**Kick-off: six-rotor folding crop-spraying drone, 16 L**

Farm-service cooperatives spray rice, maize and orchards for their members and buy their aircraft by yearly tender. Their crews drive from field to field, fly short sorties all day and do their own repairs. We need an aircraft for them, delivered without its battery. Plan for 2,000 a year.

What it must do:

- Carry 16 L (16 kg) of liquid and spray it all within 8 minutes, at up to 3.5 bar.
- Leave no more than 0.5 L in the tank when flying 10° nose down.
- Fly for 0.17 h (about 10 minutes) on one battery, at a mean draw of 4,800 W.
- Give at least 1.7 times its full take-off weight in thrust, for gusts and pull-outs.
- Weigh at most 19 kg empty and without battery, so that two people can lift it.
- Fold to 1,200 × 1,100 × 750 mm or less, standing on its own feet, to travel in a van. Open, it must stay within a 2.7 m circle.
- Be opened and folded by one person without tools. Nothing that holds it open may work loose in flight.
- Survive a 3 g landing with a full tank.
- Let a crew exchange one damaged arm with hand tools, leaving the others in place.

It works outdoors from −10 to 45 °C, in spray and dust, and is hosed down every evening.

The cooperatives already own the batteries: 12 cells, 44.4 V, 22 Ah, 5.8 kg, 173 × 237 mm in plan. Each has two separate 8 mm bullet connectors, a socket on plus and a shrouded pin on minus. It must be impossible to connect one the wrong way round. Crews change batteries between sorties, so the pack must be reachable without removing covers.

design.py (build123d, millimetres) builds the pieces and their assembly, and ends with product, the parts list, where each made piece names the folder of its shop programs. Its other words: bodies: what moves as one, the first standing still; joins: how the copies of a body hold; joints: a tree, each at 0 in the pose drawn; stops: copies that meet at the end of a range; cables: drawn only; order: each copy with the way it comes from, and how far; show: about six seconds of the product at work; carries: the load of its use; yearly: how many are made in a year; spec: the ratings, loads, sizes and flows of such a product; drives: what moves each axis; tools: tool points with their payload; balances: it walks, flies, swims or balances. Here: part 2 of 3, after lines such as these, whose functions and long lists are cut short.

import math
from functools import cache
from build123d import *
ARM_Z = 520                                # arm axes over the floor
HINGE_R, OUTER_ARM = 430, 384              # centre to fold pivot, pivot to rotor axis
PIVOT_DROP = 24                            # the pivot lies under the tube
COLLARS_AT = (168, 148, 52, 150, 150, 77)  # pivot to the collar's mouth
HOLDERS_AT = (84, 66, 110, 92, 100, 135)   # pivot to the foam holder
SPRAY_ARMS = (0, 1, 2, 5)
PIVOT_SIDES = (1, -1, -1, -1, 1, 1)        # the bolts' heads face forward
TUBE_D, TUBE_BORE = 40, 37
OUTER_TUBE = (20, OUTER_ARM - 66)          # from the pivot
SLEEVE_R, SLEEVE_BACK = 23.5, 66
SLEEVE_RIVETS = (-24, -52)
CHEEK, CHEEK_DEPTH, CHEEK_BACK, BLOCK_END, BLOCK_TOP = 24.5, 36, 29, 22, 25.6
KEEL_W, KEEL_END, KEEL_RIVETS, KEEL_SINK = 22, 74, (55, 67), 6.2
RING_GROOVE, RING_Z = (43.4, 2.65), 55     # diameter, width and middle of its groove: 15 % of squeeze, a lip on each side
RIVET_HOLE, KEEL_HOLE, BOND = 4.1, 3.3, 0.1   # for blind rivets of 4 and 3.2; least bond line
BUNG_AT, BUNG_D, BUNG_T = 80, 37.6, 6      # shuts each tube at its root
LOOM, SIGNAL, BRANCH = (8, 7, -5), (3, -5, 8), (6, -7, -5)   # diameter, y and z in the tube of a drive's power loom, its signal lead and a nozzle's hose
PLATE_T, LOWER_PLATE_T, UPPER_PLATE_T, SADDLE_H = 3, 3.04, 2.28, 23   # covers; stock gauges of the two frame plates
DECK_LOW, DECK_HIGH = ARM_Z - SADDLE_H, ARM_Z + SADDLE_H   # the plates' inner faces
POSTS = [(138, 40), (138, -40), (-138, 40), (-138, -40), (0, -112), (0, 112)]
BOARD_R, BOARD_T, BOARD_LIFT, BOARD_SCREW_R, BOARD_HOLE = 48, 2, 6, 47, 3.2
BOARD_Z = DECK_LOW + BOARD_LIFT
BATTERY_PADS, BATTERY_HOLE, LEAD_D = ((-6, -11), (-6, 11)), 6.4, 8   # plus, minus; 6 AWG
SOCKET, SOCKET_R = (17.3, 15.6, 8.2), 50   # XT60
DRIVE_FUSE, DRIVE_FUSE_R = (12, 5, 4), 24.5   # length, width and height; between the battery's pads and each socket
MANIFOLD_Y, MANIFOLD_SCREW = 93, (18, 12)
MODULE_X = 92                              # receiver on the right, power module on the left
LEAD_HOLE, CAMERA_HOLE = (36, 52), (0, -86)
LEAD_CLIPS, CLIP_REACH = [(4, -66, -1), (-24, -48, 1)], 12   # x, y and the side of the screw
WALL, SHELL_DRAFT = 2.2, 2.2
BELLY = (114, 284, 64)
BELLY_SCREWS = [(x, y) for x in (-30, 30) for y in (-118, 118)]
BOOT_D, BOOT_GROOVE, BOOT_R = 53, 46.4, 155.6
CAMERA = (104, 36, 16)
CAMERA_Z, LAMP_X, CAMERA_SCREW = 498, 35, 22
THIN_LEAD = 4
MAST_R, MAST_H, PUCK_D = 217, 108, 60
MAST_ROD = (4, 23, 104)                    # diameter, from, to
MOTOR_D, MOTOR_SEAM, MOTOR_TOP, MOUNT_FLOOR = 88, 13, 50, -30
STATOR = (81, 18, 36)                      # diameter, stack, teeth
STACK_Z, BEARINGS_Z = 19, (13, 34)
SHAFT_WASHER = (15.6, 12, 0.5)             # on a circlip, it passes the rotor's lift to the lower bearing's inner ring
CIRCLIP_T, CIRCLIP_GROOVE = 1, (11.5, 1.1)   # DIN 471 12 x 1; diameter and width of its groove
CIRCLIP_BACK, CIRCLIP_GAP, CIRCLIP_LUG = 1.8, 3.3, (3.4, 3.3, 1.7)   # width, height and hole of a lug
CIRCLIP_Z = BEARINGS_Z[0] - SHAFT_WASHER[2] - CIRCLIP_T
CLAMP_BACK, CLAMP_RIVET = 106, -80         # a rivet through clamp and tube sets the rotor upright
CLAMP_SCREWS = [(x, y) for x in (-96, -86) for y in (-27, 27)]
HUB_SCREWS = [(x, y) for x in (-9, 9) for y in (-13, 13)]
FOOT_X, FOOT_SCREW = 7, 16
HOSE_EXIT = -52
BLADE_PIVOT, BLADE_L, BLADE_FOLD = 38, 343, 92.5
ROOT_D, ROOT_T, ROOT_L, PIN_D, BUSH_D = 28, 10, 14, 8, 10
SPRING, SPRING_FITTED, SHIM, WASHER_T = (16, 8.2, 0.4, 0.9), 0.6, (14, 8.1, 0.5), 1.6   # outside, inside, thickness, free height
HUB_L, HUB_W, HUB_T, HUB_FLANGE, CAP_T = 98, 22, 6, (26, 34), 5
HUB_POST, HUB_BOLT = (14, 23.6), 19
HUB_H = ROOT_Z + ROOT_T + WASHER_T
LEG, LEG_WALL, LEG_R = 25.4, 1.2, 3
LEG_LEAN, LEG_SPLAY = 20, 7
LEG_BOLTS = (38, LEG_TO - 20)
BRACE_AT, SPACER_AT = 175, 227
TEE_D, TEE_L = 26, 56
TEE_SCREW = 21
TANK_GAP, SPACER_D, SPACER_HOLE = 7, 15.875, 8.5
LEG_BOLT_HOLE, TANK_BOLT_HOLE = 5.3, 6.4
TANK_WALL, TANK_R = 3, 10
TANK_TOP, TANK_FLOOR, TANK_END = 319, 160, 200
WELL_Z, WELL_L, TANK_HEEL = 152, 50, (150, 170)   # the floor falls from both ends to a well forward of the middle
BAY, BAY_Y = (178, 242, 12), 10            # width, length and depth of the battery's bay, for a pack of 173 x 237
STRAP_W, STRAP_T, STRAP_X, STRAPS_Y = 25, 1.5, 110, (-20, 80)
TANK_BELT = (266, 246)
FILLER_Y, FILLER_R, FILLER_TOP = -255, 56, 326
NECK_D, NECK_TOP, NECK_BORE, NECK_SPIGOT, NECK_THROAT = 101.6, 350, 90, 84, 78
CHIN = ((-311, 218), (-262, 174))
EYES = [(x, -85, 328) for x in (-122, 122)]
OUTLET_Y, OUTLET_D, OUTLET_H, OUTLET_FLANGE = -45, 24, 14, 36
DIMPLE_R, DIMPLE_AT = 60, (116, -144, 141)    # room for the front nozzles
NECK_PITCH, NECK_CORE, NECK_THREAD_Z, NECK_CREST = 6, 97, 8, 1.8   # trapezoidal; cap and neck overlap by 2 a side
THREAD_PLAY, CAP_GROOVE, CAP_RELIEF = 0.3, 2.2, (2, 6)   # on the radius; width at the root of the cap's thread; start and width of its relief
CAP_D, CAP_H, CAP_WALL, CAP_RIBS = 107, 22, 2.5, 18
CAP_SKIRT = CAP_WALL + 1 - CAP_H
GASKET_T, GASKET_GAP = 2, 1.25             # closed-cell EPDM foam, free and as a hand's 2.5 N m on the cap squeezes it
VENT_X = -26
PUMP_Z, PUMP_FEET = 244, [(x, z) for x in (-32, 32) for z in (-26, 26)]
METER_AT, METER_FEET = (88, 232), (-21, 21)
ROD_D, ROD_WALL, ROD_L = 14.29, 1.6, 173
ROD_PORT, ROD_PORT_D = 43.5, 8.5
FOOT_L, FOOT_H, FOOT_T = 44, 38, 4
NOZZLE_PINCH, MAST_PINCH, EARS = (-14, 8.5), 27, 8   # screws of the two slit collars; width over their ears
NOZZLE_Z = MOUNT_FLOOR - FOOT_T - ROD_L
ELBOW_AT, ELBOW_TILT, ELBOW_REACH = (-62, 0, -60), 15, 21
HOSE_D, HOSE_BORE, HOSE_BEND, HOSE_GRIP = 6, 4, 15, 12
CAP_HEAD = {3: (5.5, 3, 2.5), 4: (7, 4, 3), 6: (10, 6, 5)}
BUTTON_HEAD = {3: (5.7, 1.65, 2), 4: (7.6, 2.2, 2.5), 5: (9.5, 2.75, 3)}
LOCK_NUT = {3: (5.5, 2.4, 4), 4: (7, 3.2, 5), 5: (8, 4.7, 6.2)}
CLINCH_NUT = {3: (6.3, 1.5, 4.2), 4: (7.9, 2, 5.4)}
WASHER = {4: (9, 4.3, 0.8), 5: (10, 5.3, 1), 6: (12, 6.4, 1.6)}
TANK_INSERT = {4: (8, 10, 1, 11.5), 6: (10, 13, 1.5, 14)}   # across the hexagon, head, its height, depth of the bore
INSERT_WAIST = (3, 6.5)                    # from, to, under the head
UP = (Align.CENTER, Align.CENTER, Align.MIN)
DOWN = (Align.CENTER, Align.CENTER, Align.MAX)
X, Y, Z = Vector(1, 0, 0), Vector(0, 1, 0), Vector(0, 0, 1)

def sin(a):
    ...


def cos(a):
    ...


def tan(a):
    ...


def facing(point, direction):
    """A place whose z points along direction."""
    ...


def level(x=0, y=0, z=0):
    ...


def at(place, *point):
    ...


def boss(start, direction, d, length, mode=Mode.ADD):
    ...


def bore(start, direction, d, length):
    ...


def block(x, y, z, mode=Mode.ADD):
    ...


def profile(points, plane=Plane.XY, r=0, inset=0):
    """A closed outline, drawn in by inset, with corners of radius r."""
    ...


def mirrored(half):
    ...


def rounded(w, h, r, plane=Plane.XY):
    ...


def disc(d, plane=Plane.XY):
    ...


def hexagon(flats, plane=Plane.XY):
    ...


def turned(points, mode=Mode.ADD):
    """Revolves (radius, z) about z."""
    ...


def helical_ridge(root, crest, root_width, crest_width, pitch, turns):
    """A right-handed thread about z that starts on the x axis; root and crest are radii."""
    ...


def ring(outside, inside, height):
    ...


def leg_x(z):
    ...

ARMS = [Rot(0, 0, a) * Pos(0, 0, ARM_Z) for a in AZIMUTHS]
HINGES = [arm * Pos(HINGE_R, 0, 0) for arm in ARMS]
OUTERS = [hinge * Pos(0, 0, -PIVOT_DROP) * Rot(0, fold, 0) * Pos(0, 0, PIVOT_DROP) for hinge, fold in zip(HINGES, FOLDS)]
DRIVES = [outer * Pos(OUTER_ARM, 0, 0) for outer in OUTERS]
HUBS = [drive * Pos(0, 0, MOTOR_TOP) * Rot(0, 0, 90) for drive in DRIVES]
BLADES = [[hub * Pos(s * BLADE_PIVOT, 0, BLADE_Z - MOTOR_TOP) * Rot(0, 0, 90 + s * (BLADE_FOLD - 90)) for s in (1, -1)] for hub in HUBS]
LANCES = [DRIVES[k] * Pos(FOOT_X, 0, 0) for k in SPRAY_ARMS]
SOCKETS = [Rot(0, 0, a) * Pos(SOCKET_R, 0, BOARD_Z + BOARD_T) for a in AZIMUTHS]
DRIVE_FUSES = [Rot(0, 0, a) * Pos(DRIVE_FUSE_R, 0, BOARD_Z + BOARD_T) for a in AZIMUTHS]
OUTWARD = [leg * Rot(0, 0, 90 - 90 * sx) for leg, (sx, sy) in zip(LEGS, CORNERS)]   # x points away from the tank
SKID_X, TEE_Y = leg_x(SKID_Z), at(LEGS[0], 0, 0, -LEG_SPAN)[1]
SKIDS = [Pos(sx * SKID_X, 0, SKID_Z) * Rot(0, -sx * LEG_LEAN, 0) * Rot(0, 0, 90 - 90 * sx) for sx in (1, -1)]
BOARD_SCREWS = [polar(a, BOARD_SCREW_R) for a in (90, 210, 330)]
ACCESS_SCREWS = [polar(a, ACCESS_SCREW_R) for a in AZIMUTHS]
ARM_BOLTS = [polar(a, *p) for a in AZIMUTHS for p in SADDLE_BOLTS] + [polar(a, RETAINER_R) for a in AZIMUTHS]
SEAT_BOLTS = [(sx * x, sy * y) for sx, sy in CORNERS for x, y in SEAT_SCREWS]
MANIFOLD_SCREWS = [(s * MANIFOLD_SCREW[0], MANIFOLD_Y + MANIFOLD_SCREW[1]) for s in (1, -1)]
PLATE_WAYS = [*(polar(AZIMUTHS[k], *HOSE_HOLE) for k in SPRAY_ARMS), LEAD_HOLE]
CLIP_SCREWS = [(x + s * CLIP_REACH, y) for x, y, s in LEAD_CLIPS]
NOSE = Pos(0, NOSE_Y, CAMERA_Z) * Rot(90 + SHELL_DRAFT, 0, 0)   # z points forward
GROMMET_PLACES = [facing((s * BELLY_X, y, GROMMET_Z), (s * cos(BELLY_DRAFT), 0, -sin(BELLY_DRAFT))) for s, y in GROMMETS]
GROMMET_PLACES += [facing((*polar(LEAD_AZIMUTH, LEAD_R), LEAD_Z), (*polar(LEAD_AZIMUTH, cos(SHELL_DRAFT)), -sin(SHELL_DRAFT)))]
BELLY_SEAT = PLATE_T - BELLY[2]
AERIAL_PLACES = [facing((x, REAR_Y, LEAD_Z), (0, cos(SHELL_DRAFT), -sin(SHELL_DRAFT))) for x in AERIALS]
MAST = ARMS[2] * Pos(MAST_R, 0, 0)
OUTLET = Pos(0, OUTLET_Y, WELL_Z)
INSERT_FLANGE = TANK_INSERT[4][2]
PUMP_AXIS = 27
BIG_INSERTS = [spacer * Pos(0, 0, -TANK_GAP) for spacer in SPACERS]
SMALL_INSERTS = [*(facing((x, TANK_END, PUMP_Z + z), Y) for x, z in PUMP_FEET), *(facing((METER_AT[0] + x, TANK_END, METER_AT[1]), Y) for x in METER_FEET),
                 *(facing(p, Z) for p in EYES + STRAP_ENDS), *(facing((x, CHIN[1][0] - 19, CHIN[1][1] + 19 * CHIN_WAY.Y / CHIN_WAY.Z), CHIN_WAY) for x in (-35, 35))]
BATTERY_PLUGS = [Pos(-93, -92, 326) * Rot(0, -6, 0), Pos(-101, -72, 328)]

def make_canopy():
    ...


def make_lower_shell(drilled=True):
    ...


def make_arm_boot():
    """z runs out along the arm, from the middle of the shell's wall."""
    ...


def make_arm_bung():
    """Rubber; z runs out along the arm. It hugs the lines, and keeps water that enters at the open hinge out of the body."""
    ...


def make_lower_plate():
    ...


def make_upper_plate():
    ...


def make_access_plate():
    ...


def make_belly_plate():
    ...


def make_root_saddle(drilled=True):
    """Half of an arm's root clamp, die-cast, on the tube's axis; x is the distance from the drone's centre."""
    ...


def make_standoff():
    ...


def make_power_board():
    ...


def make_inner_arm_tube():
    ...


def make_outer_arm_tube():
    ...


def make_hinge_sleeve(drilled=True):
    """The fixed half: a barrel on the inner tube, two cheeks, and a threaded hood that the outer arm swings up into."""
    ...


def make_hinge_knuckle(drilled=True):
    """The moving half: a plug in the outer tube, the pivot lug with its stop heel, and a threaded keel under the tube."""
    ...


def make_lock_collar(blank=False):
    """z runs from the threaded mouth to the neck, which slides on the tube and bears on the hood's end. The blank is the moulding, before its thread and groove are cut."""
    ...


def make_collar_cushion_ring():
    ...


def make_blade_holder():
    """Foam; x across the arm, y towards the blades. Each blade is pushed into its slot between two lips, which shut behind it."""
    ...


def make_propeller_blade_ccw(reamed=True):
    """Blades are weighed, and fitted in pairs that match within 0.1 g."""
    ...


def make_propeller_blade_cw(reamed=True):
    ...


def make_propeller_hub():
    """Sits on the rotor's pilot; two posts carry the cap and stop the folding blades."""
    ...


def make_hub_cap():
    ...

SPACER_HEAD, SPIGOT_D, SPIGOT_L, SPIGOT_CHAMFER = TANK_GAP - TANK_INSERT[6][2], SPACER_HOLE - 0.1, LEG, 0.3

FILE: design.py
def make_tank_spacer():
    """Its head stands between tank and leg; its spigot goes through both walls of the leg."""
    with BuildPart() as spacer:
        Cylinder(SPACER_D / 2, SPACER_HEAD, align=DOWN)
        Cylinder(SPIGOT_D / 2, SPIGOT_L, align=UP)
        chamfer(spacer.faces().sort_by(Axis.Z)[-1].edges(), SPIGOT_CHAMFER)
        bore((0, 0, SPIGOT_L), -Z, TANK_BOLT_HOLE, SPIGOT_L + SPACER_HEAD)
    return spacer.part


# ---- Tank
def tank_side(z):
    """The shoulder is parallel to the legs."""
    return leg_x(z) - (LEG / 2 + TANK_GAP) / cos(LEG_LEAN)


def lump(r, inset, *views):
    """The convex body that has these outlines (points, plane), with edges of radius r."""
    with BuildPart() as body:
        for k, (points, plane) in enumerate(views):
            extrude(profile(points, plane, inset=r), 600, both=True, mode=Mode.INTERSECT if k else Mode.ADD)
        offset(amount=r - inset)
    return body.part


def battery_bay(inset):
    """The hollow in the roof: its four walls stop the pack, and a gutter drains it to the rear."""
    width, length, depth = BAY
    floor = TANK_TOP - depth
    with BuildPart() as bay:
        for w, back in ((width + 8, BAY_Y + length / 2 + 4), (40, TANK_END + 30)):
            across = mirrored([(w / 2 - 4, floor), (w / 2, floor + 40)])
            along = [(BAY_Y - length / 2, floor - 1), (back - 4, floor - 1), (back, floor + 41), (BAY_Y - length / 2 - 4, floor + 41)]
            add(lump(3, -inset, (across, Plane.XZ), (along, Plane.YZ)))
    return bay.part


@cache
def tank_skin(inset):
    """Outside (inset 0) or inside (inset TANK_WALL) of the tank."""
    wide, r, keel = tank_side(TANK_BELT[0]), FILLER_R, WELL_Z - 5
    flank = (wide - 72) / (TANK_BELT[1] - TANK_FLOOR)
    front = mirrored([(72 - (TANK_FLOOR - keel) * flank, keel), (wide, TANK_BELT[1]), (wide, TANK_BELT[0]), (tank_side(305), 305), (136, TANK_TOP)])
    plan = mirrored([(122, -TANK_END), (wide + 6, -142), (wide + 6, 142), (122, TANK_END)])
    side = [(-TANK_END - 5, TANK_FLOOR + 1), (OUTLET_Y - WELL_L / 2, WELL_Z), (OUTLET_Y + WELL_L / 2, WELL_Z), TANK_HEEL, (TANK_END + 5, 190),
            (TANK_END + 5, TANK_TOP + 3), (-TANK_END - 5, TANK_TOP + 3)]
    with BuildPart() as column:
        extrude(rounded(2 * (r - 7), 2 * (r - 7) + 90, r, level(0, FILLER_Y + 45)), FILLER_TOP)
        slope = (CHIN[1][1] - CHIN[0][1]) / (CHIN[1][0] - CHIN[0][0])
        cut = [(CHIN[0][0] - 20, CHIN[0][1] - 20 * slope), CHIN[1], (-150, CHIN[1][1] - 8), (-150, TANK_TOP - 12), (-200, FILLER_TOP), (CHIN[0][0] - 20, FILLER_TOP)]
        extrude(profile(cut, Plane.YZ, inset=7), 100, both=True, mode=Mode.INTERSECT)
        offset(amount=7 - inset)
        ramp = Plane(Pos(0, *CHIN[1]) * Rot(78, 0, 0)).offset(-75)
        extrude(profile(mirrored([(32, -10), (19, 11)]), ramp, r=2 + inset, inset=-inset), 130, mode=Mode.SUBTRACT)
    with BuildPart() as form:
        add(lump(TANK_R, inset, (front, Plane.XZ), (plan, Plane.XY), (side, Plane.YZ)))
        with Locations(*((s * DIMPLE_AT[0], *DIMPLE_AT[1:]) for s in (1, -1))):
            Sphere(DIMPLE_R + inset, rotation=(90, 0, 0), mode=Mode.SUBTRACT)
        add(column.part)
        for x, y, z in EYES:
            add(lump(6, inset, ([(x + a, b) for a, b in mirrored([(24, 296), (14, z)])], Plane.XZ), ([(y + a, b) for a, b in mirrored([(44, 294), (18, z + 2)])], Plane.YZ)))
        add(battery_bay(inset), mode=Mode.SUBTRACT)
    return form.part


INSERTS = [*((place, 6) for place in BIG_INSERTS), *((place, 4) for place in SMALL_INSERTS)]


@cache
def insert_body(d, inset=0):
    """What stands in the wall of a blind insert: polyethylene doesn't bond to it, so a hexagon holds it against turning and a waist against pulling. With inset, the skin that forms over it."""
    flats, head, high, deep = TANK_INSERT[d]
    with BuildPart() as body:
        for top, bottom in ((0, INSERT_WAIST[0]), (INSERT_WAIST[1], deep + 1)):
            with BuildPart():
                extrude(hexagon(flats, level(z=-top)), top - bottom)
                if inset:
                    offset(amount=inset)
        Cylinder(flats / 2 - 1 + inset, deep, align=DOWN)
    return body.part


@cache
def tank_form(inset):
    """The skin, which closes over each moulded-in insert."""
    with BuildPart() as form:
        add(tank_skin(inset))
        add([place * insert_body(d, inset) for place, d in INSERTS], mode=Mode.SUBTRACT)
    return form.part


def make_tank():
    with BuildPart() as tank:
        add(tank_form(0))
        add(tank_form(TANK_WALL), mode=Mode.SUBTRACT)
        for s in (1, -1):   # the wall stays even round the two creases beside the filler column
            x, y = s * (FILLER_R - TANK_WALL), TANK_WALL - TANK_END
            extrude(profile([(x - s, y + 1), (x - s, y - 2.7), (x + 2.7 * s, y + 1)], level(z=CHIN[1][1] + 8)), TANK_TOP - CHIN[1][1] - 18, mode=Mode.SUBTRACT)
        bore((0, FILLER_Y, FILLER_TOP + 1), -Z, NECK_SPIGOT, TANK_WALL + 2)
        bore(at(OUTLET, 0, 0, -1), Z, OUTLET_D, TANK_WALL + 3)
    return tank.part


NECK_H = NECK_TOP - FILLER_TOP


def trapezoid(root, crest, width, turns):
    """A 30 degree thread of the filler that is so wide at radius crest."""
    return helical_ridge(root, crest, width + 2 * (crest - root) * tan(15), width, NECK_PITCH, turns)


@cache
def make_filler_neck():
    """Spin-welded on a land 7 wide; z = 0 is the tank's top. The strainer hangs on the ledge inside."""
    core, inside, spigot, throat = NECK_CORE / 2, NECK_BORE / 2, NECK_SPIGOT / 2, NECK_THROAT / 2
    with BuildPart() as neck:
        turned([(throat + 0.1, -TANK_WALL), (spigot - 0.3, -TANK_WALL), (spigot, 0.5 - TANK_WALL), (spigot, 0), (NECK_D / 2, 0), (NECK_D / 2, 2), (core, 3), (core, NECK_H),
                (inside, NECK_H), (inside - 0.25, TANK_WALL), (throat, TANK_WALL)])
        with Locations(*(Pos(0, 0, NECK_THREAD_Z + NECK_PITCH * k / 2) * Rot(0, 0, 180 * k) for k in range(4))):
            add(trapezoid(core - 0.25, NECK_D / 2, NECK_CREST, 0.5))
    return neck.part


CAP_BORE, CAP_ROOT = NECK_CORE + 2 * THREAD_PLAY, NECK_D + 2 * THREAD_PLAY
CAP_THREAD_Z = NECK_THREAD_Z - NECK_H - GASKET_GAP + 0.25   # its lower flank bears under the neck's


@cache
def make_filler_cap(blank=False):
    """z = 0 is the face that bears on the gasket. The thread is cut on the lathe, in place of an unscrewing core"""
    r, skirt, inside = CAP_D / 2, CAP_SKIRT, CAP_BORE / 2
    mouth = inside - skirt * tan(0.6)
    with BuildPart() as cap:
        turned([(0, CAP_WALL), (r - 9, CAP_WALL), (r - 8, CAP_WALL + 1), (r - 0.4, CAP_WALL + 1), (r, skirt), (0, skirt)])
        fillet(cap.edges().filter_by(GeomType.CIRCLE).group_by(Axis.Z)[-1].sort_by(SortBy.RADIUS)[-1], 3.5)
        with BuildSketch(Plane.XY.offset(skirt)) as ribs:
            with PolarLocations(r - 0.7, CAP_RIBS):
                RectangleRounded(4, 9, 1.5)
        extrude(ribs.sketch, CAP_H - 8, taper=2)
        turned([(0, 0), (inside, 0), (mouth, skirt + 0.6), (mouth + 0.6, skirt), (0, skirt)], Mode.SUBTRACT)
        if not blank:
            bore((0, 0, -CAP_RELIEF[0]), -Z, CAP_ROOT + 0.2, CAP_RELIEF[1])
            for k in range(-2, 4):
                with Locations(Pos(0, 0, CAP_THREAD_Z + NECK_PITCH * k / 2) * Rot(0, 0, 180 * k)):
                    add(trapezoid(inside - 0.5, CAP_ROOT / 2, CAP_GROOVE, 0.5), mode=Mode.SUBTRACT)
        bore((VENT_X, 0, 0), Z, 8, CAP_WALL)
    return cap.part


CAP_GASKET = (CAP_BORE + 0.4, NECK_BORE - 4)


def make_cap_gasket():
    return ring(*CAP_GASKET, GASKET_T)


PORT_D, PORT_PITCH, PORT_DRILL, PORT_L = 13.157, 1.337, 11.8, 10   # G1/4


def make_outlet_sump(drilled=True):
    """Spin-welded into the tank's floor, which is z = 0."""
    r, flange, floor = OUTLET_D / 2, OUTLET_FLANGE / 2, PORT_L - OUTLET_H
    with BuildPart() as sump:
        turned([(r - 2, TANK_WALL), (r - 0.3, TANK_WALL), (r, TANK_WALL - 0.5), (r, 0), (flange, 0), (flange, -2.5), (r + 1, -2.5), (r + 0.8, floor), (10, floor - 3), (9.8, -OUTLET_H),
                (5.6, -OUTLET_H), (5.7, floor), (r - 2.2, floor + 3)])
        if drilled:
            bore((0, 0, -OUTLET_H), Z, PORT_D, PORT_L + 2)
    return sump.part


# ---- Spray lance; z = 0 is the underside of the drive
def make_lance_foot():
    r = ROD_D / 2
    with BuildPart() as foot:
        extrude(rounded(24, FOOT_L, 12), -FOOT_T)
        turned([(0, 0), (r + 2.9, 0), (r + 2.3, -FOOT_H), (0, -FOOT_H)])
        loft([rounded(23.4, 2.6, 0.5, level(z=-FOOT_T)), rounded(ROD_D + 4, 2, 0.5, level(z=-26))])
        turned([(0, -FOOT_T), (r + BOND, -FOOT_T), (r + BOND + 0.31, -FOOT_H), (0, -FOOT_H)], Mode.SUBTRACT)
        for s in (1, -1):
            bore((0, s * FOOT_SCREW, 0), -Z, 3.4, FOOT_T)
    return foot.part


def make_lance_rod():
    """The hose enters by a side port and runs inside to the nozzle."""
    with BuildPart() as rod:
        boss((0, 0, 0), -Z, ROD_D, ROD_L)
        bore((0, 0, 0), -Z, ROD_D - 2 * ROD_WALL, ROD_L)
        bore((0, 0, -ROD_PORT), -X, ROD_PORT_D, ROD_D)
    return rod.part


# ---- Bought: drive unit (8118 outrunner, controller, mount, lamp and guard)
def make_drive_housing():
    r, top = MOTOR_D / 2, MOTOR_SEAM - 1
    with BuildPart() as neck:
        loft([disc(2 * SLEEVE_R, Plane.YZ.offset(-74)), rounded(62, 40, 14, Plane((-28, 0, -4), Y, X))])
        bore((0, 0, top), Z, MOTOR_D + 3, 20)
    with BuildPart() as housing:
        turned([(0, MOUNT_FLOOR), (27, MOUNT_FLOOR), (r - 3, -16), (r - 3, -7), (r - 1, -7), (r - 1, -5.5), (r, -5), (r, top), (0, top)])
        boss((-CLAMP_BACK, 0, 0), X, 2 * SLEEVE_R, CLAMP_BACK - 74)
        add(neck.part)
        extrude(rounded(22, 63, 4, level(-91, 0, -6)), 10)
        turned([(0, -22), (26, -22), (r - 6, -13), (r - 6, top - 3), (0, top - 3)], Mode.SUBTRACT)
        bore((0, 0, 0), Z, 26, top)
        bore((-CLAMP_BACK, 0, 0), X, TUBE_D, CLAMP_BACK + OUTER_TUBE[1] - OUTER_ARM)
        bore((-70, 0, -3), X, 28, 40)
        block((-CLAMP_BACK, -76), (-35, 35), (-0.6, 0.6), Mode.SUBTRACT)
        boss((CLAMP_RIVET, 0, TUBE_D / 2 + 1), Z, 10, SLEEVE_R - TUBE_D / 2 - 0.5)
        bore((CLAMP_RIVET, 0, 0), Z, RIVET_HOLE, TUBE_D)
        bore((HOSE_EXIT, 0, -10), (-sin(ELBOW_TILT) / 2, 0, -1), 9, 20)
        block((-45, -27), (-12, 12), (-40, -23), Mode.SUBTRACT)
        for x, y in CLAMP_SCREWS:
            bore((x, y, 0), Z, 4.3, 4)
            bore((x, y, 0), -Z, 4, 6)
        for s in (1, -1):
            bore((FOOT_X, s * FOOT_SCREW, MOUNT_FLOOR), Z, 3, 7)
    return housing.part


def make_drive_lamp():
    with BuildPart() as lamp:
        extrude(rounded(18, 24, 4, level(-36, 0, -23)), -17, taper=6)
        fillet(lamp.faces().sort_by(Axis.Z)[0].edges(), 2)
    return lamp.part


def make_drive_guard():
    with BuildPart() as guard:
        with BuildSketch(Plane.XY.offset(30)):
            with BuildLine():
                CenterArc((6, 0), 61, -56, 112)
            trace(line_width=4)
            for s in (1, -1):
                with BuildLine():
                    CenterArc((6, 0), 59, s * 40 - 16, 32)
                trace(line_width=11)
        extrude(amount=4)
        with BuildSketch(Plane.XZ) as frame:
            add(profile([(63, 33), (58, 33), (54, -10), (30, -6), (14, -26), (50, -70), (54, -68)]))
            add(profile([(53.5, -15), (52.5, -28), (44, -26), (42, -13)], r=2), mode=Mode.SUBTRACT)
            add(profile([(52, -33), (49.5, -61), (32, -39), (42, -31)], r=2), mode=Mode.SUBTRACT)
        for y in (-22, 22):
            extrude(frame.sketch.moved(Pos(0, y, 0)), 2, both=True)
        block((49, 53), (-22, 22), (-67, -63))
        turned([(0, MOUNT_FLOOR), (27, MOUNT_FLOOR), (MOTOR_D / 2 - 3, -16), (MOTOR_D / 2 - 3, -7), (MOTOR_D / 2, -7), (MOTOR_D / 2, 0), (0, 0)], Mode.SUBTRACT)
    return guard.part


def make_speed_controller():
    with BuildPart() as controller:
        boss((0, 0, -22), Z, 48, 4)   # transistors, potted on the floor
        boss((0, 0, -18), Z, 58, 2)
        for y in (-11, 0, 11):
            boss((2, y, -11.5), X, 10, 22)
        block((-22, -10), (-14, 14), (-16, -10))
    return controller.part


def make_motor_stator():
    d, stack, teeth = STATOR
    with BuildPart() as stator:
        turned([(13, MOTOR_SEAM - 1), (24, MOTOR_SEAM - 1), (24, 15), (16, 15), (16, STACK_Z), (27, STACK_Z), (27, STACK_Z + stack), (15, STACK_Z + stack), (15, 40), (12, 40),
                (12, BEARINGS_Z[1]), (10.5, BEARINGS_Z[1]), (10.5, BEARINGS_Z[0] + 6), (12, BEARINGS_Z[0] + 6), (12, MOTOR_SEAM - 1)])
        with BuildSketch(Plane.XY.offset(STACK_Z)):
            with PolarLocations(26, teeth):
                Rectangle(d / 2 - 26.1, 3.6, align=(Align.MIN, Align.CENTER))
        extrude(amount=stack)
    return stator.part


def make_motor_windings():
    """The end turns of the coils, over the teeth."""
    with BuildPart() as windings:
        turned([(28, 0), (38, 0), (38, 1.5), (36, 3.5), (30, 3.5), (28, 1.5)])
    return windings.part


def make_motor_rotor():
    r, magnets = MOTOR_D / 2, 42
    with BuildPart() as rotor:
        turned([(0, 10), (6, 10), (6, 40), (7.5, 40), (7.5, 46), (r - 1.5, 44), (r - 1.5, MOTOR_SEAM), (r, MOTOR_SEAM), (r, MOTOR_TOP - 6), (r - 0.5, MOTOR_TOP - 5.5), (r, MOTOR_TOP - 5),
                (r - 2, MOTOR_TOP - 1.5), (24, MOTOR_TOP), (4.98, MOTOR_TOP), (4.98, MOTOR_TOP + 2.5), (4.5, MOTOR_TOP + 3), (0, MOTOR_TOP + 3)])
        with BuildSketch(Plane.XY.offset(STACK_Z)):
            with PolarLocations(STATOR[0] / 2 + 0.4, magnets):
                Rectangle(2, 5, align=(Align.MIN, Align.CENTER))
        extrude(amount=STATOR[1])
        turned([(12.5, 42), (19, 42), (19, 47), (12.5, 47)])
        with Locations((0, 0, CIRCLIP_Z)):
            add(ring(SHAFT_WASHER[0], *CIRCLIP_GROOVE), mode=Mode.SUBTRACT)
        for x, y in HUB_SCREWS:
            bore((-y, x, MOTOR_TOP), -Z, 3, 7)
    return rotor.part


def make_motor_shaft_washer():
    return ring(*SHAFT_WASHER)


def make_motor_circlip():
    """Sprung into its groove; it thins towards its lugs."""
    r, (wide, high, eye) = CIRCLIP_GROOVE[0] / 2, CIRCLIP_LUG
    across, hanging = (CIRCLIP_GAP + wide) / 2, (Align.CENTER, Align.MAX)
    down = math.sqrt((r + high - eye) ** 2 - across ** 2)
    with BuildPart() as clip:
        with BuildSketch():
            with Locations((0, 0.2 * CIRCLIP_BACK)):
                Circle(r + 0.8 * CIRCLIP_BACK)
            Rectangle(CIRCLIP_GAP + 2 * wide, r + 2 * high, align=hanging)
            Circle(r + high, mode=Mode.INTERSECT)
            Circle(r, mode=Mode.SUBTRACT)
            Rectangle(CIRCLIP_GAP, r + 2 * high, align=hanging, mode=Mode.SUBTRACT)
            with Locations((-across, -down), (across, -down)):
                Circle(eye / 2, mode=Mode.SUBTRACT)
        extrude(amount=CIRCLIP_T)
    return clip.part


def make_bearing_inner_ring():
    return ring(15.8, 12, 6)


def make_bearing_outer_ring():
    return ring(24, 16.2, 6)


# ---- Bought: spray system
def make_hose_elbow():
    """Union elbow for 6 mm hose; its legs point along z and x."""
    with BuildPart() as elbow:
        Sphere(6.3, rotation=(30, 40, 0))
        for direction in (Z, X):
            boss((0, 0, 0), direction, 12.8, ELBOW_REACH - 2.5)
        for direction in (Z, X):
            bore((0, 0, 0), direction, 4.2, ELBOW_REACH)
            bore(direction * 6, direction, HOSE_D, ELBOW_REACH)
            bore(direction * (ELBOW_REACH - 7), direction, 8, 7)
    return elbow.part


def make_lance_hose():
    """From the floor of the elbow's socket, through the port and down the rod, into the nozzle's socket."""
    far_wall = FOOT_X + ROD_D / 2 - ROD_WALL - HOSE_D / 2 - 0.2
    heading = Vector(cos(ELBOW_TILT), 0, -sin(ELBOW_TILT))
    start, corner = (Vector(ELBOW_AT) + heading * t for t in (6, (far_wall - ELBOW_AT[0]) / cos(ELBOW_TILT)))
    with BuildPart() as hose:
        with BuildLine() as path:
            FilletPolyline(start, corner, (FOOT_X, 0, NOZZLE_Z + 30), (FOOT_X, 0, NOZZLE_Z - HOSE_GRIP), radius=HOSE_BEND)
        with BuildSketch(Plane(start, z_dir=heading)):
            Circle(HOSE_D / 2)
            Circle(HOSE_BORE / 2, mode=Mode.SUBTRACT)
        sweep(path=path.line)
    return hose.part


def make_release_ring():
    with BuildPart() as collet:
        turned([(3.1, -4), (4, -4), (4, 0), (6, 0), (6, 2.5), (3.1, 2.5)])
    return collet.part


def make_nozzle_body():
    """z = 0 is the end of the rod, which a slit collar grips; the anti-drip valve stands on its side."""
    valve = -26
    with BuildPart() as body:
        turned([(0, 14), (10, 14), (10, 6), (8.8, 6), (8.8, -2), (10.5, -2), (10.5, -6), (8, -6), (8, -56), (0, -56)])
        boss((0, 0, valve), -X, 20, 12)
        boss((-11, 0, valve), -X, 26, 19)
        with Locations(facing((-13, 0, valve), -X)):
            with PolarLocations(13, 8):
                Box(3.5, 3.5, 16, align=UP)
        boss((-30, 0, valve), -X, 15, 11)
        x, z = NOZZLE_PINCH
        block((x - 4, -8), (-EARS / 2, EARS / 2), (z - 4.5, z + 4.5))
        block((x - 4, 0), (-0.6, 0.6), (1, 14), Mode.SUBTRACT)
        bore((x, -EARS / 2, z), Y, 3.4, EARS)
        bore((0, 0, 0), Z, ROD_D, 14)
        bore((0, 0, 0), -Z, HOSE_D, HOSE_GRIP)
        bore((0, 0, 0), -Z, HOSE_BORE, 56)
    return body.part


def make_nozzle_cap():
    with BuildPart() as cap:
        turned([(8, -42), (12.5, -42), (12.5, -58), (9.5, -61), (7.5, -61), (7, -69), (0.6, -69), (0.6, -66), (2.5, -63), (2.5, -56), (8, -56)])
        with Locations((0, 0, -57)):
            with PolarLocations(12.5, 6):
                Box(4, 4, 12, align=UP)
        block((-8, 8), (-0.7, 0.7), (-69, -67.5), Mode.SUBTRACT)   # fan slit
    return cap.part


PUMP_PORT = (37, PUMP_AXIS, -48)


def make_pump_body():
    """123 x 76 x 51, upright, head down; y = 0 is the face of its feet."""
    with BuildPart() as pump:
        boss((0, PUMP_AXIS, -16), Z, 48, 77)
        extrude(rounded(48, 48, 9, level(0, PUMP_AXIS, -58)), 42)
        extrude(rounded(32, 30, 8, level(0, PUMP_AXIS, -62)), 4)
        for z in {z for x, z in PUMP_FEET}:
            extrude(rounded(76, 12, 6, Plane((0, 0, z), X, Y)), 5)
        for s, hose in ((1, 8), (-1, 10)):
            boss((s * 20, PUMP_AXIS, PUMP_PORT[2]), s * X, hose + 5, PUMP_PORT[0] - 20)
            bore((s * PUMP_PORT[0], *PUMP_PORT[1:]), -s * X, hose + 0.2, HOSE_GRIP)
        bore((-PUMP_PORT[0], PUMP_AXIS, PUMP_PORT[2]), X, 7, 2 * PUMP_PORT[0])
        bore((0, PUMP_AXIS, -10), Z, 31, 56)
        bore((0, PUMP_AXIS, -38), Z, 26, 22)
        bore((0, PUMP_AXIS, -20), Z, 6.05, 76)
        bore((0, PUMP_AXIS, -24), Y, 2, 24)   # breather
        for x, z in PUMP_FEET:
            bore((x, 0, z), Y, 4.5, 5)
    return pump.part


def make_pump_rotor():
    with BuildPart() as rotor:
        boss((0, 0, -30), Z, 6, 85)
        boss((0, 0, -9.9), Z, 30, 55.8)
        boss((2, 0, -32), Z, 18, 10)   # eccentric
    return rotor.part


def make_flow_meter():
    with BuildPart() as meter:
        boss((0, 0, 0), Y, 32, 24)
        extrude(rounded(52, 10, 5, Plane.XZ), -5)
        boss((0, 14, -29), Z, 13, 58)
        bore((0, 14, -29), Z, 8.2, 58)
        for x in METER_FEET:
            bore((x, 0, 0), Y, 4.5, 5)
    return meter.part


MANIFOLD_PORTS, MANIFOLD_DROP, MANIFOLD_FOOT = (-8, 8, 24, -24), 26, 4


def make_hose_manifold():
    """Under the lower plate: one 8 mm inlet on the right, four 6 mm outlets to the front."""
    with BuildPart() as manifold:
        boss((-32, 0, -MANIFOLD_DROP), X, 15, 66)
        block((-24, 24), (-3, 16), (-MANIFOLD_FOOT, 0))
        block((-24, 24), (-3, 3), (-MANIFOLD_DROP, 0))
        for x in MANIFOLD_PORTS:
            boss((x, 0, -MANIFOLD_DROP), -Y, 12.5, 20)
            bore((x, 0, -MANIFOLD_DROP), -Y, 6.2, 20)
        bore((-28, 0, -MANIFOLD_DROP), X, 8.2, 62)
        for s in (1, -1):
            bore((s * MANIFOLD_SCREW[0], MANIFOLD_SCREW[1], 0), -Z, 3.4, MANIFOLD_FOOT)
    return manifold.part


OUTLET_TAIL = (27, 0, 16.5)


def make_outlet_elbow():
    """G1/4; an O-ring under the hexagon seals on the sump's face."""
    reach, _, high = OUTLET_TAIL
    with BuildPart() as elbow:
        Cylinder(PORT_D / 2, 7, align=DOWN)
        chamfer(elbow.faces().sort_by(Axis.Z)[0].edges(), 0.8)
        extrude(hexagon(16), 5.5)
        extrude(rounded(18, 18, 8, level(z=5.5)), high + 3.5)
        boss((0, 0, high), X, 17.6, reach - 3)
        boss((0, 0, high), X, 14, reach)
        bore((0, 0, -7), Z, 7, high + 10)
        bore((0, 0, high), X, 6.8, reach)
        bore(OUTLET_TAIL, -X, 10.2, 21)
    return elbow.part


def make_strainer():
    r, deep = NECK_THROAT / 2, 40
    with BuildPart() as strainer:
        turned([(r + 5, 0), (r + 5, 0.6), (r - 0.9, 0.6), (r - 5, 0.6 - deep), (0, 0.6 - deep), (0, -deep), (r - 4.4, -deep), (r - 0.3, 0)])
        with Locations((0, 0, -deep)):
            with PolarLocations(22, 8):
                Cylinder(6, 3, mode=Mode.SUBTRACT)
    return strainer.part


def make_vent_valve():
    with BuildPart() as vent:
        turned([(1.5, -CAP_WALL - 2), (3.8, -CAP_WALL - 2), (4.7, -CAP_WALL - 0.5), (4.7, -CAP_WALL), (4, -CAP_WALL), (4, 0), (8, 0), (8, 2), (6.3, 2), (6, 10), (4, 12), (1.5, 12)])
    return vent.part


def tank_insert(d):
    flats, head, high, deep = TANK_INSERT[d]
    with BuildPart() as insert:
        add(insert_body(d))
        Cylinder(head / 2, high, align=UP)
        bore((0, 0, high), -Z, d, deep + high)
    return insert.part


def make_tank_insert_m6():
    return tank_insert(6)


def make_tank_insert_m4():
    return tank_insert(4)


def make_battery_strap():
    """Drawn up in the empty bay; z = 0 is the tank's top. Its tail is folded back from the buckle."""
    rim, floor, end = BAY[0] / 2 + 3, -BAY[2], STRAP_X + 10
    under = [(end, INSERT_FLANGE), (rim - 1, INSERT_FLANGE), (rim - 16, floor)]
    over = [(x, z + STRAP_T) for x, z in ((end, INSERT_FLANGE), (rim - 1.6, INSERT_FLANGE), (rim - 16.6, floor))]
    with BuildPart() as strap:
        extrude(profile(mirrored([*under[::-1], *over]), Plane.XZ), STRAP_W / 2, both=True)
        extrude(rounded(30, STRAP_W + 6, 3, level(50, 0, floor)), 9)
        block((-65, 36), (-STRAP_W / 2, STRAP_W / 2), (floor, floor + 4 * STRAP_T))
        for s in (1, -1):
            bore((s * STRAP_X, 0, 0), Z, 4.5, 2 * STRAP_T + INSERT_FLANGE)
    return strap.part


def make_cord_eye():
    with BuildPart() as eye:
        boss((0, 0, 0), -Z, 4, 10)
        boss((0, 0, 0), Z, 9, 2.5)
        with Locations((0, 0, 7.5)):
            Torus(5.3, 1.3, rotation=(90, 0, 0))
    return eye.part


# ---- Bought: electrics
def make_camera_module():
    """z points forward."""
    w, h, depth = CAMERA
    with BuildPart() as module:
        extrude(rounded(w, h, h / 2), depth)
        fillet(module.faces().sort_by(Axis.Z)[-1].edges(), 2)
        extrude(profile(mirrored([(23, -h / 2 - 1.5), (28, -h / 2 + 2), (28, h / 2 - 2), (22, h / 2 + 3.5)]), r=1), depth - 3)
        bore((0, 0, depth), -Z, 17, 2)
        for s in (1, -1):
            bore((s * LAMP_X, 0, depth), -Z, 19, 3)
            bore((s * CAMERA_SCREW, 6, 0), Z, 3, 8)
    return module.part


def make_camera_lens():
    with BuildPart() as lens:
        turned([(0, 0), (6.5, 0), (6.5, 3), (4.5, 3.5), (4, 2.8), (0, 3.4)])
    return lens.part


def make_headlamp():
    with BuildPart() as lamp:
        Cylinder(9.4, 2, align=UP)
        with GridLocations(6.4, 6.4, 2, 2):
            Cylinder(2.9, 3.2, align=UP)
    return lamp.part


CONTROLLER, RECEIVER, POWER_MODULE = (72, 46, 15), (38, 36, 11), (38, 30, 11)
PORT, PORT_Z = (8, 4.5, 4), 6   # width, height and depth of a signal socket, and its height in the case


def port(x, y, direction):
    """z points out of the socket."""
    return Plane((x, y, PORT_Z), Z.cross(direction), direction).location


CONTROLLER_PORTS = {**{name: port(x, s * CONTROLLER[1] / 2, s * Y) for name, x, s in (("drive 1", -27, -1), ("drive 2", 17, -1), ("drive 3", 27, -1), ("camera", 0, -1), ("drive 4", 27, 1),
                                                                                   ("drive 5", -27, 1), ("drive 6", -17, 1), ("spray", 17, 1), ("satellite", 7, 1))},
                    "receiver": port(CONTROLLER[0] / 2, -8, X), "power": port(-CONTROLLER[0] / 2, -8, -X)}
RECEIVER_PORT, MODULE_PORT = port(-RECEIVER[0] / 2, -8, -X), port(POWER_MODULE[0] / 2, -8, X)


def keyway(plane=Plane.XY):
    """Two cut corners let a plug in one way up."""
    w, h, _ = PORT
    return profile(mirrored([(w / 2, -h / 2), (w / 2, h / 2 - 1.2), (w / 2 - 1.2, h / 2)]), plane)


def case(size, ports):
    with BuildPart() as part:
        extrude(rounded(*size[:2], 4), size[2])
        chamfer(part.faces().sort_by(Axis.Z)[-1].edges(), 1.5)
        for place in ports:
            extrude(keyway(Plane(place)), -PORT[2], mode=Mode.SUBTRACT)
    return part.part


def make_flight_controller():
    return case(CONTROLLER, CONTROLLER_PORTS.values())


def make_receiver():
    return case(RECEIVER, [RECEIVER_PORT])


def make_power_module():
    return case(POWER_MODULE, [MODULE_PORT])


def make_signal_plug():
    with BuildPart() as plug:
        extrude(keyway(), PORT[2], both=True)
    return plug.part


def make_antenna_mast():
    d, foot, _ = MAST_ROD
    with BuildPart() as mast:
        boss((-6, 0, 0), X, TUBE_D + 5, 12)
        block((-6, 6), (0, MAST_PINCH + 4), (-EARS / 2, EARS / 2))
        turned([(0, 20), (5, 20), (5, 31), (3.5, 35), (0, 35)])
        bore((0, 0, foot), Z, d, MAST_H)
        bore((-7, 0, 0), X, TUBE_D, 14)
        block((-7, 7), (0, MAST_PINCH + 4), (-0.6, 0.6), Mode.SUBTRACT)
        bore((0, MAST_PINCH, -EARS / 2), Z, 3.4, EARS)
    return mast.part


def make_mast_rod():
    d, foot, top = MAST_ROD
    with BuildPart() as rod:
        boss((0, 0, foot), Z, d, top - foot)
    return rod.part


def make_mast_tray():
    d, _, top = MAST_ROD
    with BuildPart() as tray:
        turned([(d / 2, MAST_H - 13), (3, MAST_H - 13), (5, MAST_H - 4), (17, MAST_H - 2), (17, MAST_H), (0, MAST_H), (0, top), (d / 2, top)])
    return tray.part


def make_satellite_receiver():
    with BuildPart() as puck:
        Cylinder(PUCK_D / 2, 11, align=UP)
        fillet(puck.edges().filter_by(GeomType.CIRCLE), 5)
    return puck.part


def make_aerial():
    with BuildPart() as aerial:
        turned([(0, -WALL - 3), (2.6, -WALL - 3), (3.6, -WALL - 0.6), (3.6, -WALL), (3, -WALL), (3, 0), (4.5, 0), (4.5, 3), (2.5, 8), (2, 55), (0, 56)])
    return aerial.part


def make_drive_socket():
    """XT60 on the board's edge; x = 0 is its mouth."""
    length, w, h = SOCKET
    with BuildPart() as socket:
        extrude(profile([(-w / 2, 0), (w / 2, 0), (w / 2, h), (2.5 - w / 2, h), (-w / 2, h - 2.5)], Plane.YZ), -length)
        block((-7, 0), (1.6 - w / 2, w / 2 - 1.2), (1.2, h - 2), Mode.SUBTRACT)
    return socket.part


PLUG_BACK = 9


def make_drive_plug():
    length, w, h = SOCKET
    with BuildPart() as plug:
        extrude(profile([(-w / 2, 0), (w / 2, 0), (w / 2, h), (2.5 - w / 2, h), (-w / 2, h - 2.5)], Plane.YZ), PLUG_BACK)
        block((-7, 0), (1.6 - w / 2, w / 2 - 1.2), (1.2, h - 2))
    return plug.part


BULLET_L, BULLET_NOSE, BULLET_D, SHROUD_D = 23, 4, 12, 15
BULLET_PIN, SHROUD_BORE = (8, 12), BULLET_D + 0.2   # diameter and length of the contact; the shroud takes a socket's housing


def battery_plug(d, mouth, male):
    r, front = d / 2, (0, 0, -BULLET_NOSE)
    with BuildPart() as plug:
        turned([(0, -BULLET_NOSE), (r - 0.8, -BULLET_NOSE), (r, 0), (r, 13), (4.6, BULLET_L), (0, BULLET_L)])
        bore(front, Z, mouth, BULLET_PIN[1])
        if male:
            boss(front, Z, *BULLET_PIN)
    return plug.part


def make_battery_plug_red():
    """A shrouded pin."""
    return battery_plug(SHROUD_D, SHROUD_BORE, male=True)


def make_battery_plug_black():
    """A socket."""
    return battery_plug(BULLET_D, BULLET_PIN[0], male=False)


def make_drive_fuse():
    with BuildPart() as fuse:
        Box(*DRIVE_FUSE, align=UP)
    return fuse.part


def grommet(d, wall=WALL):
    with BuildPart() as part:
        turned([(d / 2, 2), (7.2, 2), (8, 1.2), (8, 0), (6, 0), (6, -wall), (6.8, -wall), (6.8, -wall - 0.8), (5.6, -wall - 3), (d / 2, -wall - 3)])
    return part.part


def make_grommet():
    return grommet(LEAD_D)


def make_lead_grommet():
    return grommet(THIN_LEAD)


def make_plate_grommet():
    """Keeps hoses and leads off the edges of the lower plate."""
    return grommet(9.5, LOWER_PLATE_T)

def make_blanking_plug():
    """In the hose's hole of the two arms that have no nozzle."""
    r = BRANCH[0] / 2
    with BuildPart() as plug:
        turned([(0, -1.5), (r + 1.5, -1.5), (r + 1.5, 0), (r + 0.15, 0), (r + 0.15, BUNG_T), (r - 0.7, BUNG_T + 2), (0, BUNG_T + 2)])
    return plug.part


CLIP_AXIS, CLIP_LEGS = LEAD_D / 2 + 1.2, 2.6


def make_lead_clip():
    """P-clip for 8 mm, drawn shut; the lead runs along y."""
    band, end = 1.2, CLIP_REACH + 5
    with BuildPart() as clip:
        with BuildSketch(Plane.XZ):
            with Locations((0, CLIP_AXIS)):
                Circle(CLIP_AXIS)
            Rectangle(end, CLIP_LEGS, align=(Align.MIN, Align.MIN))
            with Locations((0, CLIP_AXIS)):
                Circle(CLIP_AXIS - band, mode=Mode.SUBTRACT)
        extrude(amount=5, both=True)
        fillet(clip.edges().filter_by(Axis.Z).group_by(Axis.X)[-1], 4)
        bore((CLIP_REACH, 0, 0), Z, 4.4, CLIP_LEGS)
    return clip.part


# ---- Bought: standard parts. Screws without a locknut get medium thread lock, except those that touch the ASA shells.
def screw(d, length, head, key, top):
    with BuildPart() as part:
        turned([(0, -length), (0.39 * d, -length), (d / 2, 0.12 * d - length), *head, (0, top)])
        extrude(hexagon(key, Plane.XY.offset(top)), -0.5 * d, mode=Mode.SUBTRACT)
    return part.part


def make_cap_screw(d, length):
    across, high, key = CAP_HEAD[d]
    return screw(d, length, [(d / 2, 0), (across / 2, 0), (across / 2, 0.9 * high), (0.45 * across, high)], key, high)


def make_button_screw(d, length):
    across, high, key = BUTTON_HEAD[d]
    return screw(d, length, [(d / 2, 0), (across / 2, 0), (across / 2, 0.15 * high), (0.45 * across, 0.4 * high), (0.34 * across, 0.78 * high), (0.22 * across, high)], key, high)


def blind_rivet(d, grip, head):
    """As set, with the stub of its mandrel; z = 0 is the outer face."""
    r, bulb = d / 2, 0.72 * d
    with BuildPart() as rivet:
        turned([*head, (r, -grip), (bulb, -grip - 0.3), (bulb, -grip - 0.4 * d), (r, -grip - d), (0, -grip - d), (0, -1), (0.3 * d, -1)])
    return rivet.part


DOME = [(1.2, 1.5), (2.8, 1.2), (4.2, 0.5), (4.2, 0), (2, 0)]


def make_sleeve_rivet():
    return blind_rivet(4, CHEEK - TUBE_BORE / 2, DOME)


def make_drive_rivet():
    return blind_rivet(4, SLEEVE_R + 0.5 - TUBE_BORE / 2, DOME)


def make_keel_rivet():
    return blind_rivet(3.2, SLEEVE_R - TUBE_BORE / 2, [(0.96, 0), (KEEL_SINK / 2, 0), (1.6, 1.6 - KEEL_SINK / 2)])


def make_lock_nut(d):
    flats, body, high = LOCK_NUT[d]
    with BuildPart() as nut:
        extrude(hexagon(flats), body)
        turned([(0, body), (0.47 * flats, body), (0.4 * flats, high), (0, high)])
        bore((0, 0, 0), Z, d, high)
    return nut.part


def make_press_nut(d):
    across, high, shank = CLINCH_NUT[d]
    with BuildPart() as nut:
        turned([(d / 2, -0.9), (shank / 2, -0.9), (shank / 2, 0), (across / 2, 0), (across / 2, high), (d / 2, high)])
    return nut.part


PIN_L = 22


def make_blade_pin():
    with BuildPart() as pin:
        Cylinder(PIN_D / 2, PIN_L, align=UP)
        chamfer(pin.edges().filter_by(GeomType.CIRCLE), 0.8)
    return pin.part


def make_blade_washer():
    return ring(16, 8.4, WASHER_T)


def make_blade_shim():
    return ring(*SHIM)


def make_blade_spring():
    outside, inside, t, high = SPRING
    with BuildPart() as spring:
        turned([(outside / 2, 0), (outside / 2, t), (inside / 2, high), (inside / 2, high - t)])
    return spring.part


def make_blade_bush():
    with BuildPart() as bush:
        Cylinder(BUSH_D / 2 + 0.04, ROOT_T - 0.2)
        chamfer(bush.edges().filter_by(GeomType.CIRCLE), 0.3)
        Cylinder(PIN_D / 2 + 0.04, ROOT_T, mode=Mode.SUBTRACT)
    return bush.part


SEAL_WASHER = (7, 3.2, 0.5)


def make_sealing_washer():
    return ring(*SEAL_WASHER)


def make_washer(d):
    return ring(*WASHER[d])


def make_belly_insert():
    with BuildPart() as insert:
        turned([(1.5, 0), (2, 0), (2, -4), (1.5, -4)])
    return insert.part


def make_board_spacer():
    return ring(6, 3, BOARD_LIFT)


def copies(piece, places):
    return [place * piece for place in places]


FLIP = Rot(180, 0, 0)
ALONG_X = Rot(0, 90, 0)
PLATE_LOW, PLATE_TOP = DECK_LOW - LOWER_PLATE_T, DECK_HIGH + UPPER_PLATE_T   # the plates' outer faces
COLLARS = [outer * Pos(s, 0, 0) * ALONG_X for outer, s in zip(OUTERS, COLLARS_AT)]
BUNGS = [arm * Plane.YZ.offset(BUNG_AT).location for arm in ARMS]
DRY_ARMS = [k for k in range(len(ARMS)) if k not in SPRAY_ARMS]
CONTROLLER_AT, RECEIVER_AT, MODULE_AT = Pos(0, 0, PLATE_TOP + PLATE_T), Pos(MODULE_X, 0, PLATE_TOP), Pos(-MODULE_X, 0, PLATE_TOP)
SIGNAL_PLUGS = {**{name: CONTROLLER_AT * place for name, place in CONTROLLER_PORTS.items()}, "at receiver": RECEIVER_AT * RECEIVER_PORT, "at module": MODULE_AT * MODULE_PORT}
ROOTS = [hub * Pos(s * BLADE_PIVOT, 0, 0) for hub in HUBS for s in (1, -1)]
LEG_BOLT_PLACES = [leg * Pos(LEG / 2, 0, -z) * ALONG_X for z in LEG_BOLTS for leg in OUTWARD]
BRACE_BOLT_PLACES = [leg * Pos(LEG / 2, 0, -BRACE_AT) * ALONG_X for leg in OUTWARD]
TEE_BOLT_PLACES = [skid * Pos(TEE_D / 2 + 0.5, s * (TEE_Y + TEE_SCREW), 0) * ALONG_X for skid in SKIDS for s in (1, -1)]
PIVOT_FACES = [h * facing((0, s * side * CHEEK, -PIVOT_DROP), s * side * Y) for h, side in zip(HINGES, PIVOT_SIDES) for s in (1, -1)]   # head, nut
CLIPS = [Pos(x, y, PLATE_LOW) * Rot(0, 0, 90 - 90 * s) * FLIP for x, y, s in LEAD_CLIPS]
PINCHES = [*(d * facing((NOZZLE_PINCH[0], EARS / 2, NOZZLE_Z + NOZZLE_PINCH[1]), Y) for d in LANCES), MAST * Pos(0, MAST_PINCH, EARS / 2)]

if __name__ == "__main__":
    assembly = Compound(children=[
        Pos(0, 0, PLATE_LOW) * make_lower_plate(),  # Lower plate-1
        Pos(0, 0, DECK_HIGH) * make_upper_plate(),  # Upper plate-1
        Pos(0, 0, PLATE_TOP) * make_access_plate(),  # Access plate-1
        Pos(0, 0, ARM_Z) * make_canopy(),  # Canopy-1
        Pos(0, 0, ARM_Z) * make_lower_shell(),  # Lower shell-1
        Pos(0, 0, ARM_Z - BELLY[2]) * make_belly_plate(),  # Belly plate-1
        *copies(make_belly_insert(), [Pos(x, y, ARM_Z + BELLY_SEAT) * FLIP for x, y in BELLY_SCREWS]),  # Belly insert
        *copies(make_button_screw(3, 8), [Pos(x, y, ARM_Z - BELLY[2]) * FLIP for x, y in BELLY_SCREWS]),  # Belly screw
        *copies(make_root_saddle(), [arm * FLIP for arm in ARMS] + ARMS),  # Root saddle
        *copies(make_standoff(), [Pos(x, y, DECK_LOW) for x, y in POSTS]),  # Standoff
        *copies(make_press_nut(4), [Pos(x, y, PLATE_LOW) * FLIP for x, y in ARM_BOLTS] + [Pos(x, y, DECK_LOW) for x, y in SEAT_BOLTS + CLIP_SCREWS]),  # Press nut M4
        *copies(make_press_nut(3), [Pos(x, y, DECK_HIGH) * FLIP for x, y in ACCESS_SCREWS] + [Pos(x, y, DECK_LOW) for x, y in MANIFOLD_SCREWS]),  # Press nut M3
        *copies(make_cap_screw(4, 55), [Pos(x, y, PLATE_TOP) for x, y in ARM_BOLTS]),  # Root clamp screw
        *copies(make_button_screw(3, 8), [Pos(x, y, PLATE_TOP + PLATE_T) for x, y in ACCESS_SCREWS]),  # Access plate screw
        *copies(make_button_screw(3, 12), [Pos(x, y, PLATE_TOP + WALL + SEAL_WASHER[2]) for x, y in POSTS]),  # Canopy screw
        *copies(make_sealing_washer(), [Pos(x, y, PLATE_TOP + WALL) for x, y in POSTS]),  # Sealing washer
        *copies(make_button_screw(3, 12), [Pos(x, y, PLATE_LOW - WALL * bool(x)) * FLIP for x, y in POSTS]),  # Standoff screw
        Pos(0, 0, BOARD_Z) * make_power_board(),  # Power board-1
        *copies(make_board_spacer(), [Pos(x, y, DECK_LOW) for x, y in BOARD_SCREWS]),  # Board spacer
        *copies(make_button_screw(3, 16), [Pos(x, y, PLATE_LOW) * FLIP for x, y in BOARD_SCREWS]),  # Board screw
        *copies(make_lock_nut(3), [Pos(x, y, BOARD_Z + BOARD_T) for x, y in BOARD_SCREWS]),  # Board nut
        *copies(make_drive_socket(), SOCKETS),  # Drive socket
        *copies(make_drive_fuse(), DRIVE_FUSES),  # Drive fuse
        *copies(make_drive_plug(), SOCKETS),  # Drive plug
        CONTROLLER_AT * make_flight_controller(),  # Flight controller-1
        RECEIVER_AT * make_receiver(),  # Receiver-1
        MODULE_AT * make_power_module(),  # Power module-1
        *copies(make_signal_plug(), SIGNAL_PLUGS.values()),  # Signal plug
        Pos(0, MANIFOLD_Y, PLATE_LOW) * make_hose_manifold(),  # Hose manifold-1
        *copies(make_button_screw(3, 10), [Pos(x, y, PLATE_LOW - MANIFOLD_FOOT) * FLIP for x, y in MANIFOLD_SCREWS]),  # Manifold screw
        *copies(make_lead_clip(), CLIPS),  # Lead clip
        *copies(make_washer(4), [c * Pos(CLIP_REACH, 0, CLIP_LEGS) for c in CLIPS]),  # Lead clip washer
        *copies(make_button_screw(4, 10), [c * Pos(CLIP_REACH, 0, CLIP_LEGS + WASHER[4][2]) for c in CLIPS]),  # Lead clip screw
        NOSE * make_camera_module(),  # Camera module-1
        NOSE * Pos(0, 0, CAMERA[2] - 2) * make_camera_lens(),  # Camera lens-1
        *copies(make_headlamp(), [NOSE * Pos(s * LAMP_X, 0, CAMERA[2] - 3) for s in (1, -1)]),  # Headlamp
        *copies(make_button_screw(3, 8), [NOSE * Pos(s * CAMERA_SCREW, 6, -WALL) * FLIP for s in (1, -1)]),  # Camera screw
        *copies(make_grommet(), GROMMET_PLACES[:3]),  # Grommet
        *copies(make_lead_grommet(), [*GROMMET_PLACES[3:], Pos(*CAMERA_HOLE, PLATE_TOP)]),  # Lead grommet
        *copies(make_plate_grommet(), [Pos(x, y, DECK_LOW) for x, y in PLATE_WAYS]),  # Plate grommet
        *copies(make_aerial(), AERIAL_PLACES),  # Aerial
        MAST * make_antenna_mast(),  # Antenna mast-1
        MAST * make_mast_rod(),  # Mast rod-1
        MAST * make_mast_tray(),  # Mast tray-1
        MAST * Pos(0, 0, MAST_H) * make_satellite_receiver(),  # Satellite receiver-1
        BATTERY_PLUGS[0] * make_battery_plug_red(),  # Battery plug red-1
        BATTERY_PLUGS[1] * make_battery_plug_black(),  # Battery plug black-1
        *copies(make_inner_arm_tube(), ARMS),  # Inner arm tube
        *copies(make_arm_boot(), [arm * Pos(BOOT_R, 0, 0) * ALONG_X for arm in ARMS]),  # Arm boot
        *copies(make_hinge_sleeve(), HINGES),  # Hinge sleeve
        *copies(make_arm_bung(), BUNGS),  # Arm bung
        *copies(make_blanking_plug(), [BUNGS[k] * Pos(*BRANCH[1:], 0) for k in DRY_ARMS]),  # Blanking plug
        *copies(make_sleeve_rivet(), [h * facing((x, s * CHEEK, 0), s * Y) for h in HINGES for x in SLEEVE_RIVETS for s in (1, -1)]),  # Sleeve rivet
        *copies(make_washer(5), PIVOT_FACES),  # Pivot washer
        *copies(make_button_screw(5, 60), [p * Pos(0, 0, WASHER[5][2]) for p in PIVOT_FACES[0::2]]),  # Pivot bolt
        *copies(make_lock_nut(5), [p * Pos(0, 0, WASHER[5][2]) for p in PIVOT_FACES[1::2]]),  # Pivot nut
        *copies(make_hinge_knuckle(), OUTERS),  # Hinge knuckle
        *copies(make_outer_arm_tube(), OUTERS),  # Outer arm tube
        *copies(make_keel_rivet(), [o * Pos(x, 0, -SLEEVE_R) * FLIP for o in OUTERS for x in KEEL_RIVETS]),  # Keel rivet
        *copies(make_lock_collar(), COLLARS),  # Lock collar
        *copies(make_collar_cushion_ring(), [c * Pos(0, 0, RING_Z) for c in COLLARS]),  # Collar cushion ring
        *copies(make_blade_holder(), [o * Plane.YZ.offset(s).location for o, s in zip(OUTERS, HOLDERS_AT)]),  # Blade holder
        *copies(make_drive_housing(), DRIVES),  # Drive housing
        *copies(make_drive_guard(), DRIVES),  # Drive guard
        *copies(make_drive_lamp(), DRIVES),  # Drive lamp
        *copies(make_speed_controller(), DRIVES),  # Speed controller
        *copies(make_motor_stator(), DRIVES),  # Motor stator
        *copies(make_motor_windings(), [d * p for d in DRIVES for p in (Pos(0, 0, STACK_Z) * FLIP, Pos(0, 0, STACK_Z + STATOR[1]))]),  # Motor windings
        *copies(make_motor_rotor(), DRIVES),  # Motor rotor
        *copies(make_bearing_outer_ring(), [d * Pos(0, 0, z) for d in DRIVES for z in BEARINGS_Z]),  # Motor bearing outer ring
        *copies(make_bearing_inner_ring(), [d * Pos(0, 0, z) for d in DRIVES for z in BEARINGS_Z]),  # Motor bearing inner ring
        *copies(make_motor_shaft_washer(), [d * Pos(0, 0, CIRCLIP_Z + CIRCLIP_T) for d in DRIVES]),  # Motor shaft washer
        *copies(make_motor_circlip(), [d * Pos(0, 0, CIRCLIP_Z) for d in DRIVES]),  # Motor circlip
        *copies(make_cap_screw(4, 10), [d * Pos(x, y, 4) for d in DRIVES for x, y in CLAMP_SCREWS]),  # Drive clamp screw
        *copies(make_drive_rivet(), [d * Pos(CLAMP_RIVET, 0, SLEEVE_R + 0.5) for d in DRIVES]),  # Drive rivet
        *copies(make_propeller_hub(), HUBS),  # Propeller hub
        *copies(make_cap_screw(3, 12), [h * Pos(x, y, HUB_T) for h in HUBS for x, y in HUB_SCREWS]),  # Hub screw
        *copies(make_blade_pin(), [root * Pos(0, 0, 0.2) for root in ROOTS]),  # Blade pin
        *copies(make_blade_spring(), [root * Pos(0, 0, HUB_T) for root in ROOTS]),  # Blade spring
        *copies(make_blade_shim(), [root * Pos(0, 0, HUB_T + SPRING_FITTED) for root in ROOTS]),  # Blade shim
        *copies(make_blade_washer(), [root * Pos(0, 0, HUB_H - WASHER_T) for root in ROOTS]),  # Blade washer
        *copies(make_blade_bush(), [b for pair in BLADES for b in pair]),  # Blade bush
        *copies(make_propeller_blade_ccw(), [b for pair in BLADES[0::2] for b in pair]),  # Propeller blade CCW
        *copies(make_propeller_blade_cw(), [b for pair in BLADES[1::2] for b in pair]),  # Propeller blade CW
        *copies(make_hub_cap(), [h * Pos(0, 0, HUB_H) for h in HUBS]),  # Hub cap
        *copies(make_cap_screw(4, 16), [h * Pos(s * HUB_BOLT, 0, HUB_H + CAP_T) for h in HUBS for s in (1, -1)]),  # Hub cap screw
        *copies(make_lance_foot(), [d * Pos(0, 0, MOUNT_FLOOR) for d in LANCES]),  # Lance foot
        *copies(make_button_screw(3, 10), [d * Pos(0, s * FOOT_SCREW, MOUNT_FLOOR - FOOT_T) * FLIP for d in LANCES for s in (1, -1)]),  # Lance screw
        *copies(make_lance_rod(), [d * Pos(0, 0, MOUNT_FLOOR - FOOT_T) for d in LANCES]),  # Lance rod
        *copies(make_nozzle_body(), [d * Pos(0, 0, NOZZLE_Z) for d in LANCES]),  # Nozzle body
        *copies(make_nozzle_cap(), [d * Pos(0, 0, NOZZLE_Z) for d in LANCES]),  # Nozzle cap
        *copies(make_button_screw(3, 16), PINCHES),  # Pinch screw
        *copies(make_lock_nut(3), [p * Pos(0, 0, -EARS) * FLIP for p in PINCHES]),  # Pinch nut
        *copies(make_lance_hose(), [DRIVES[k] for k in SPRAY_ARMS]),  # Lance hose
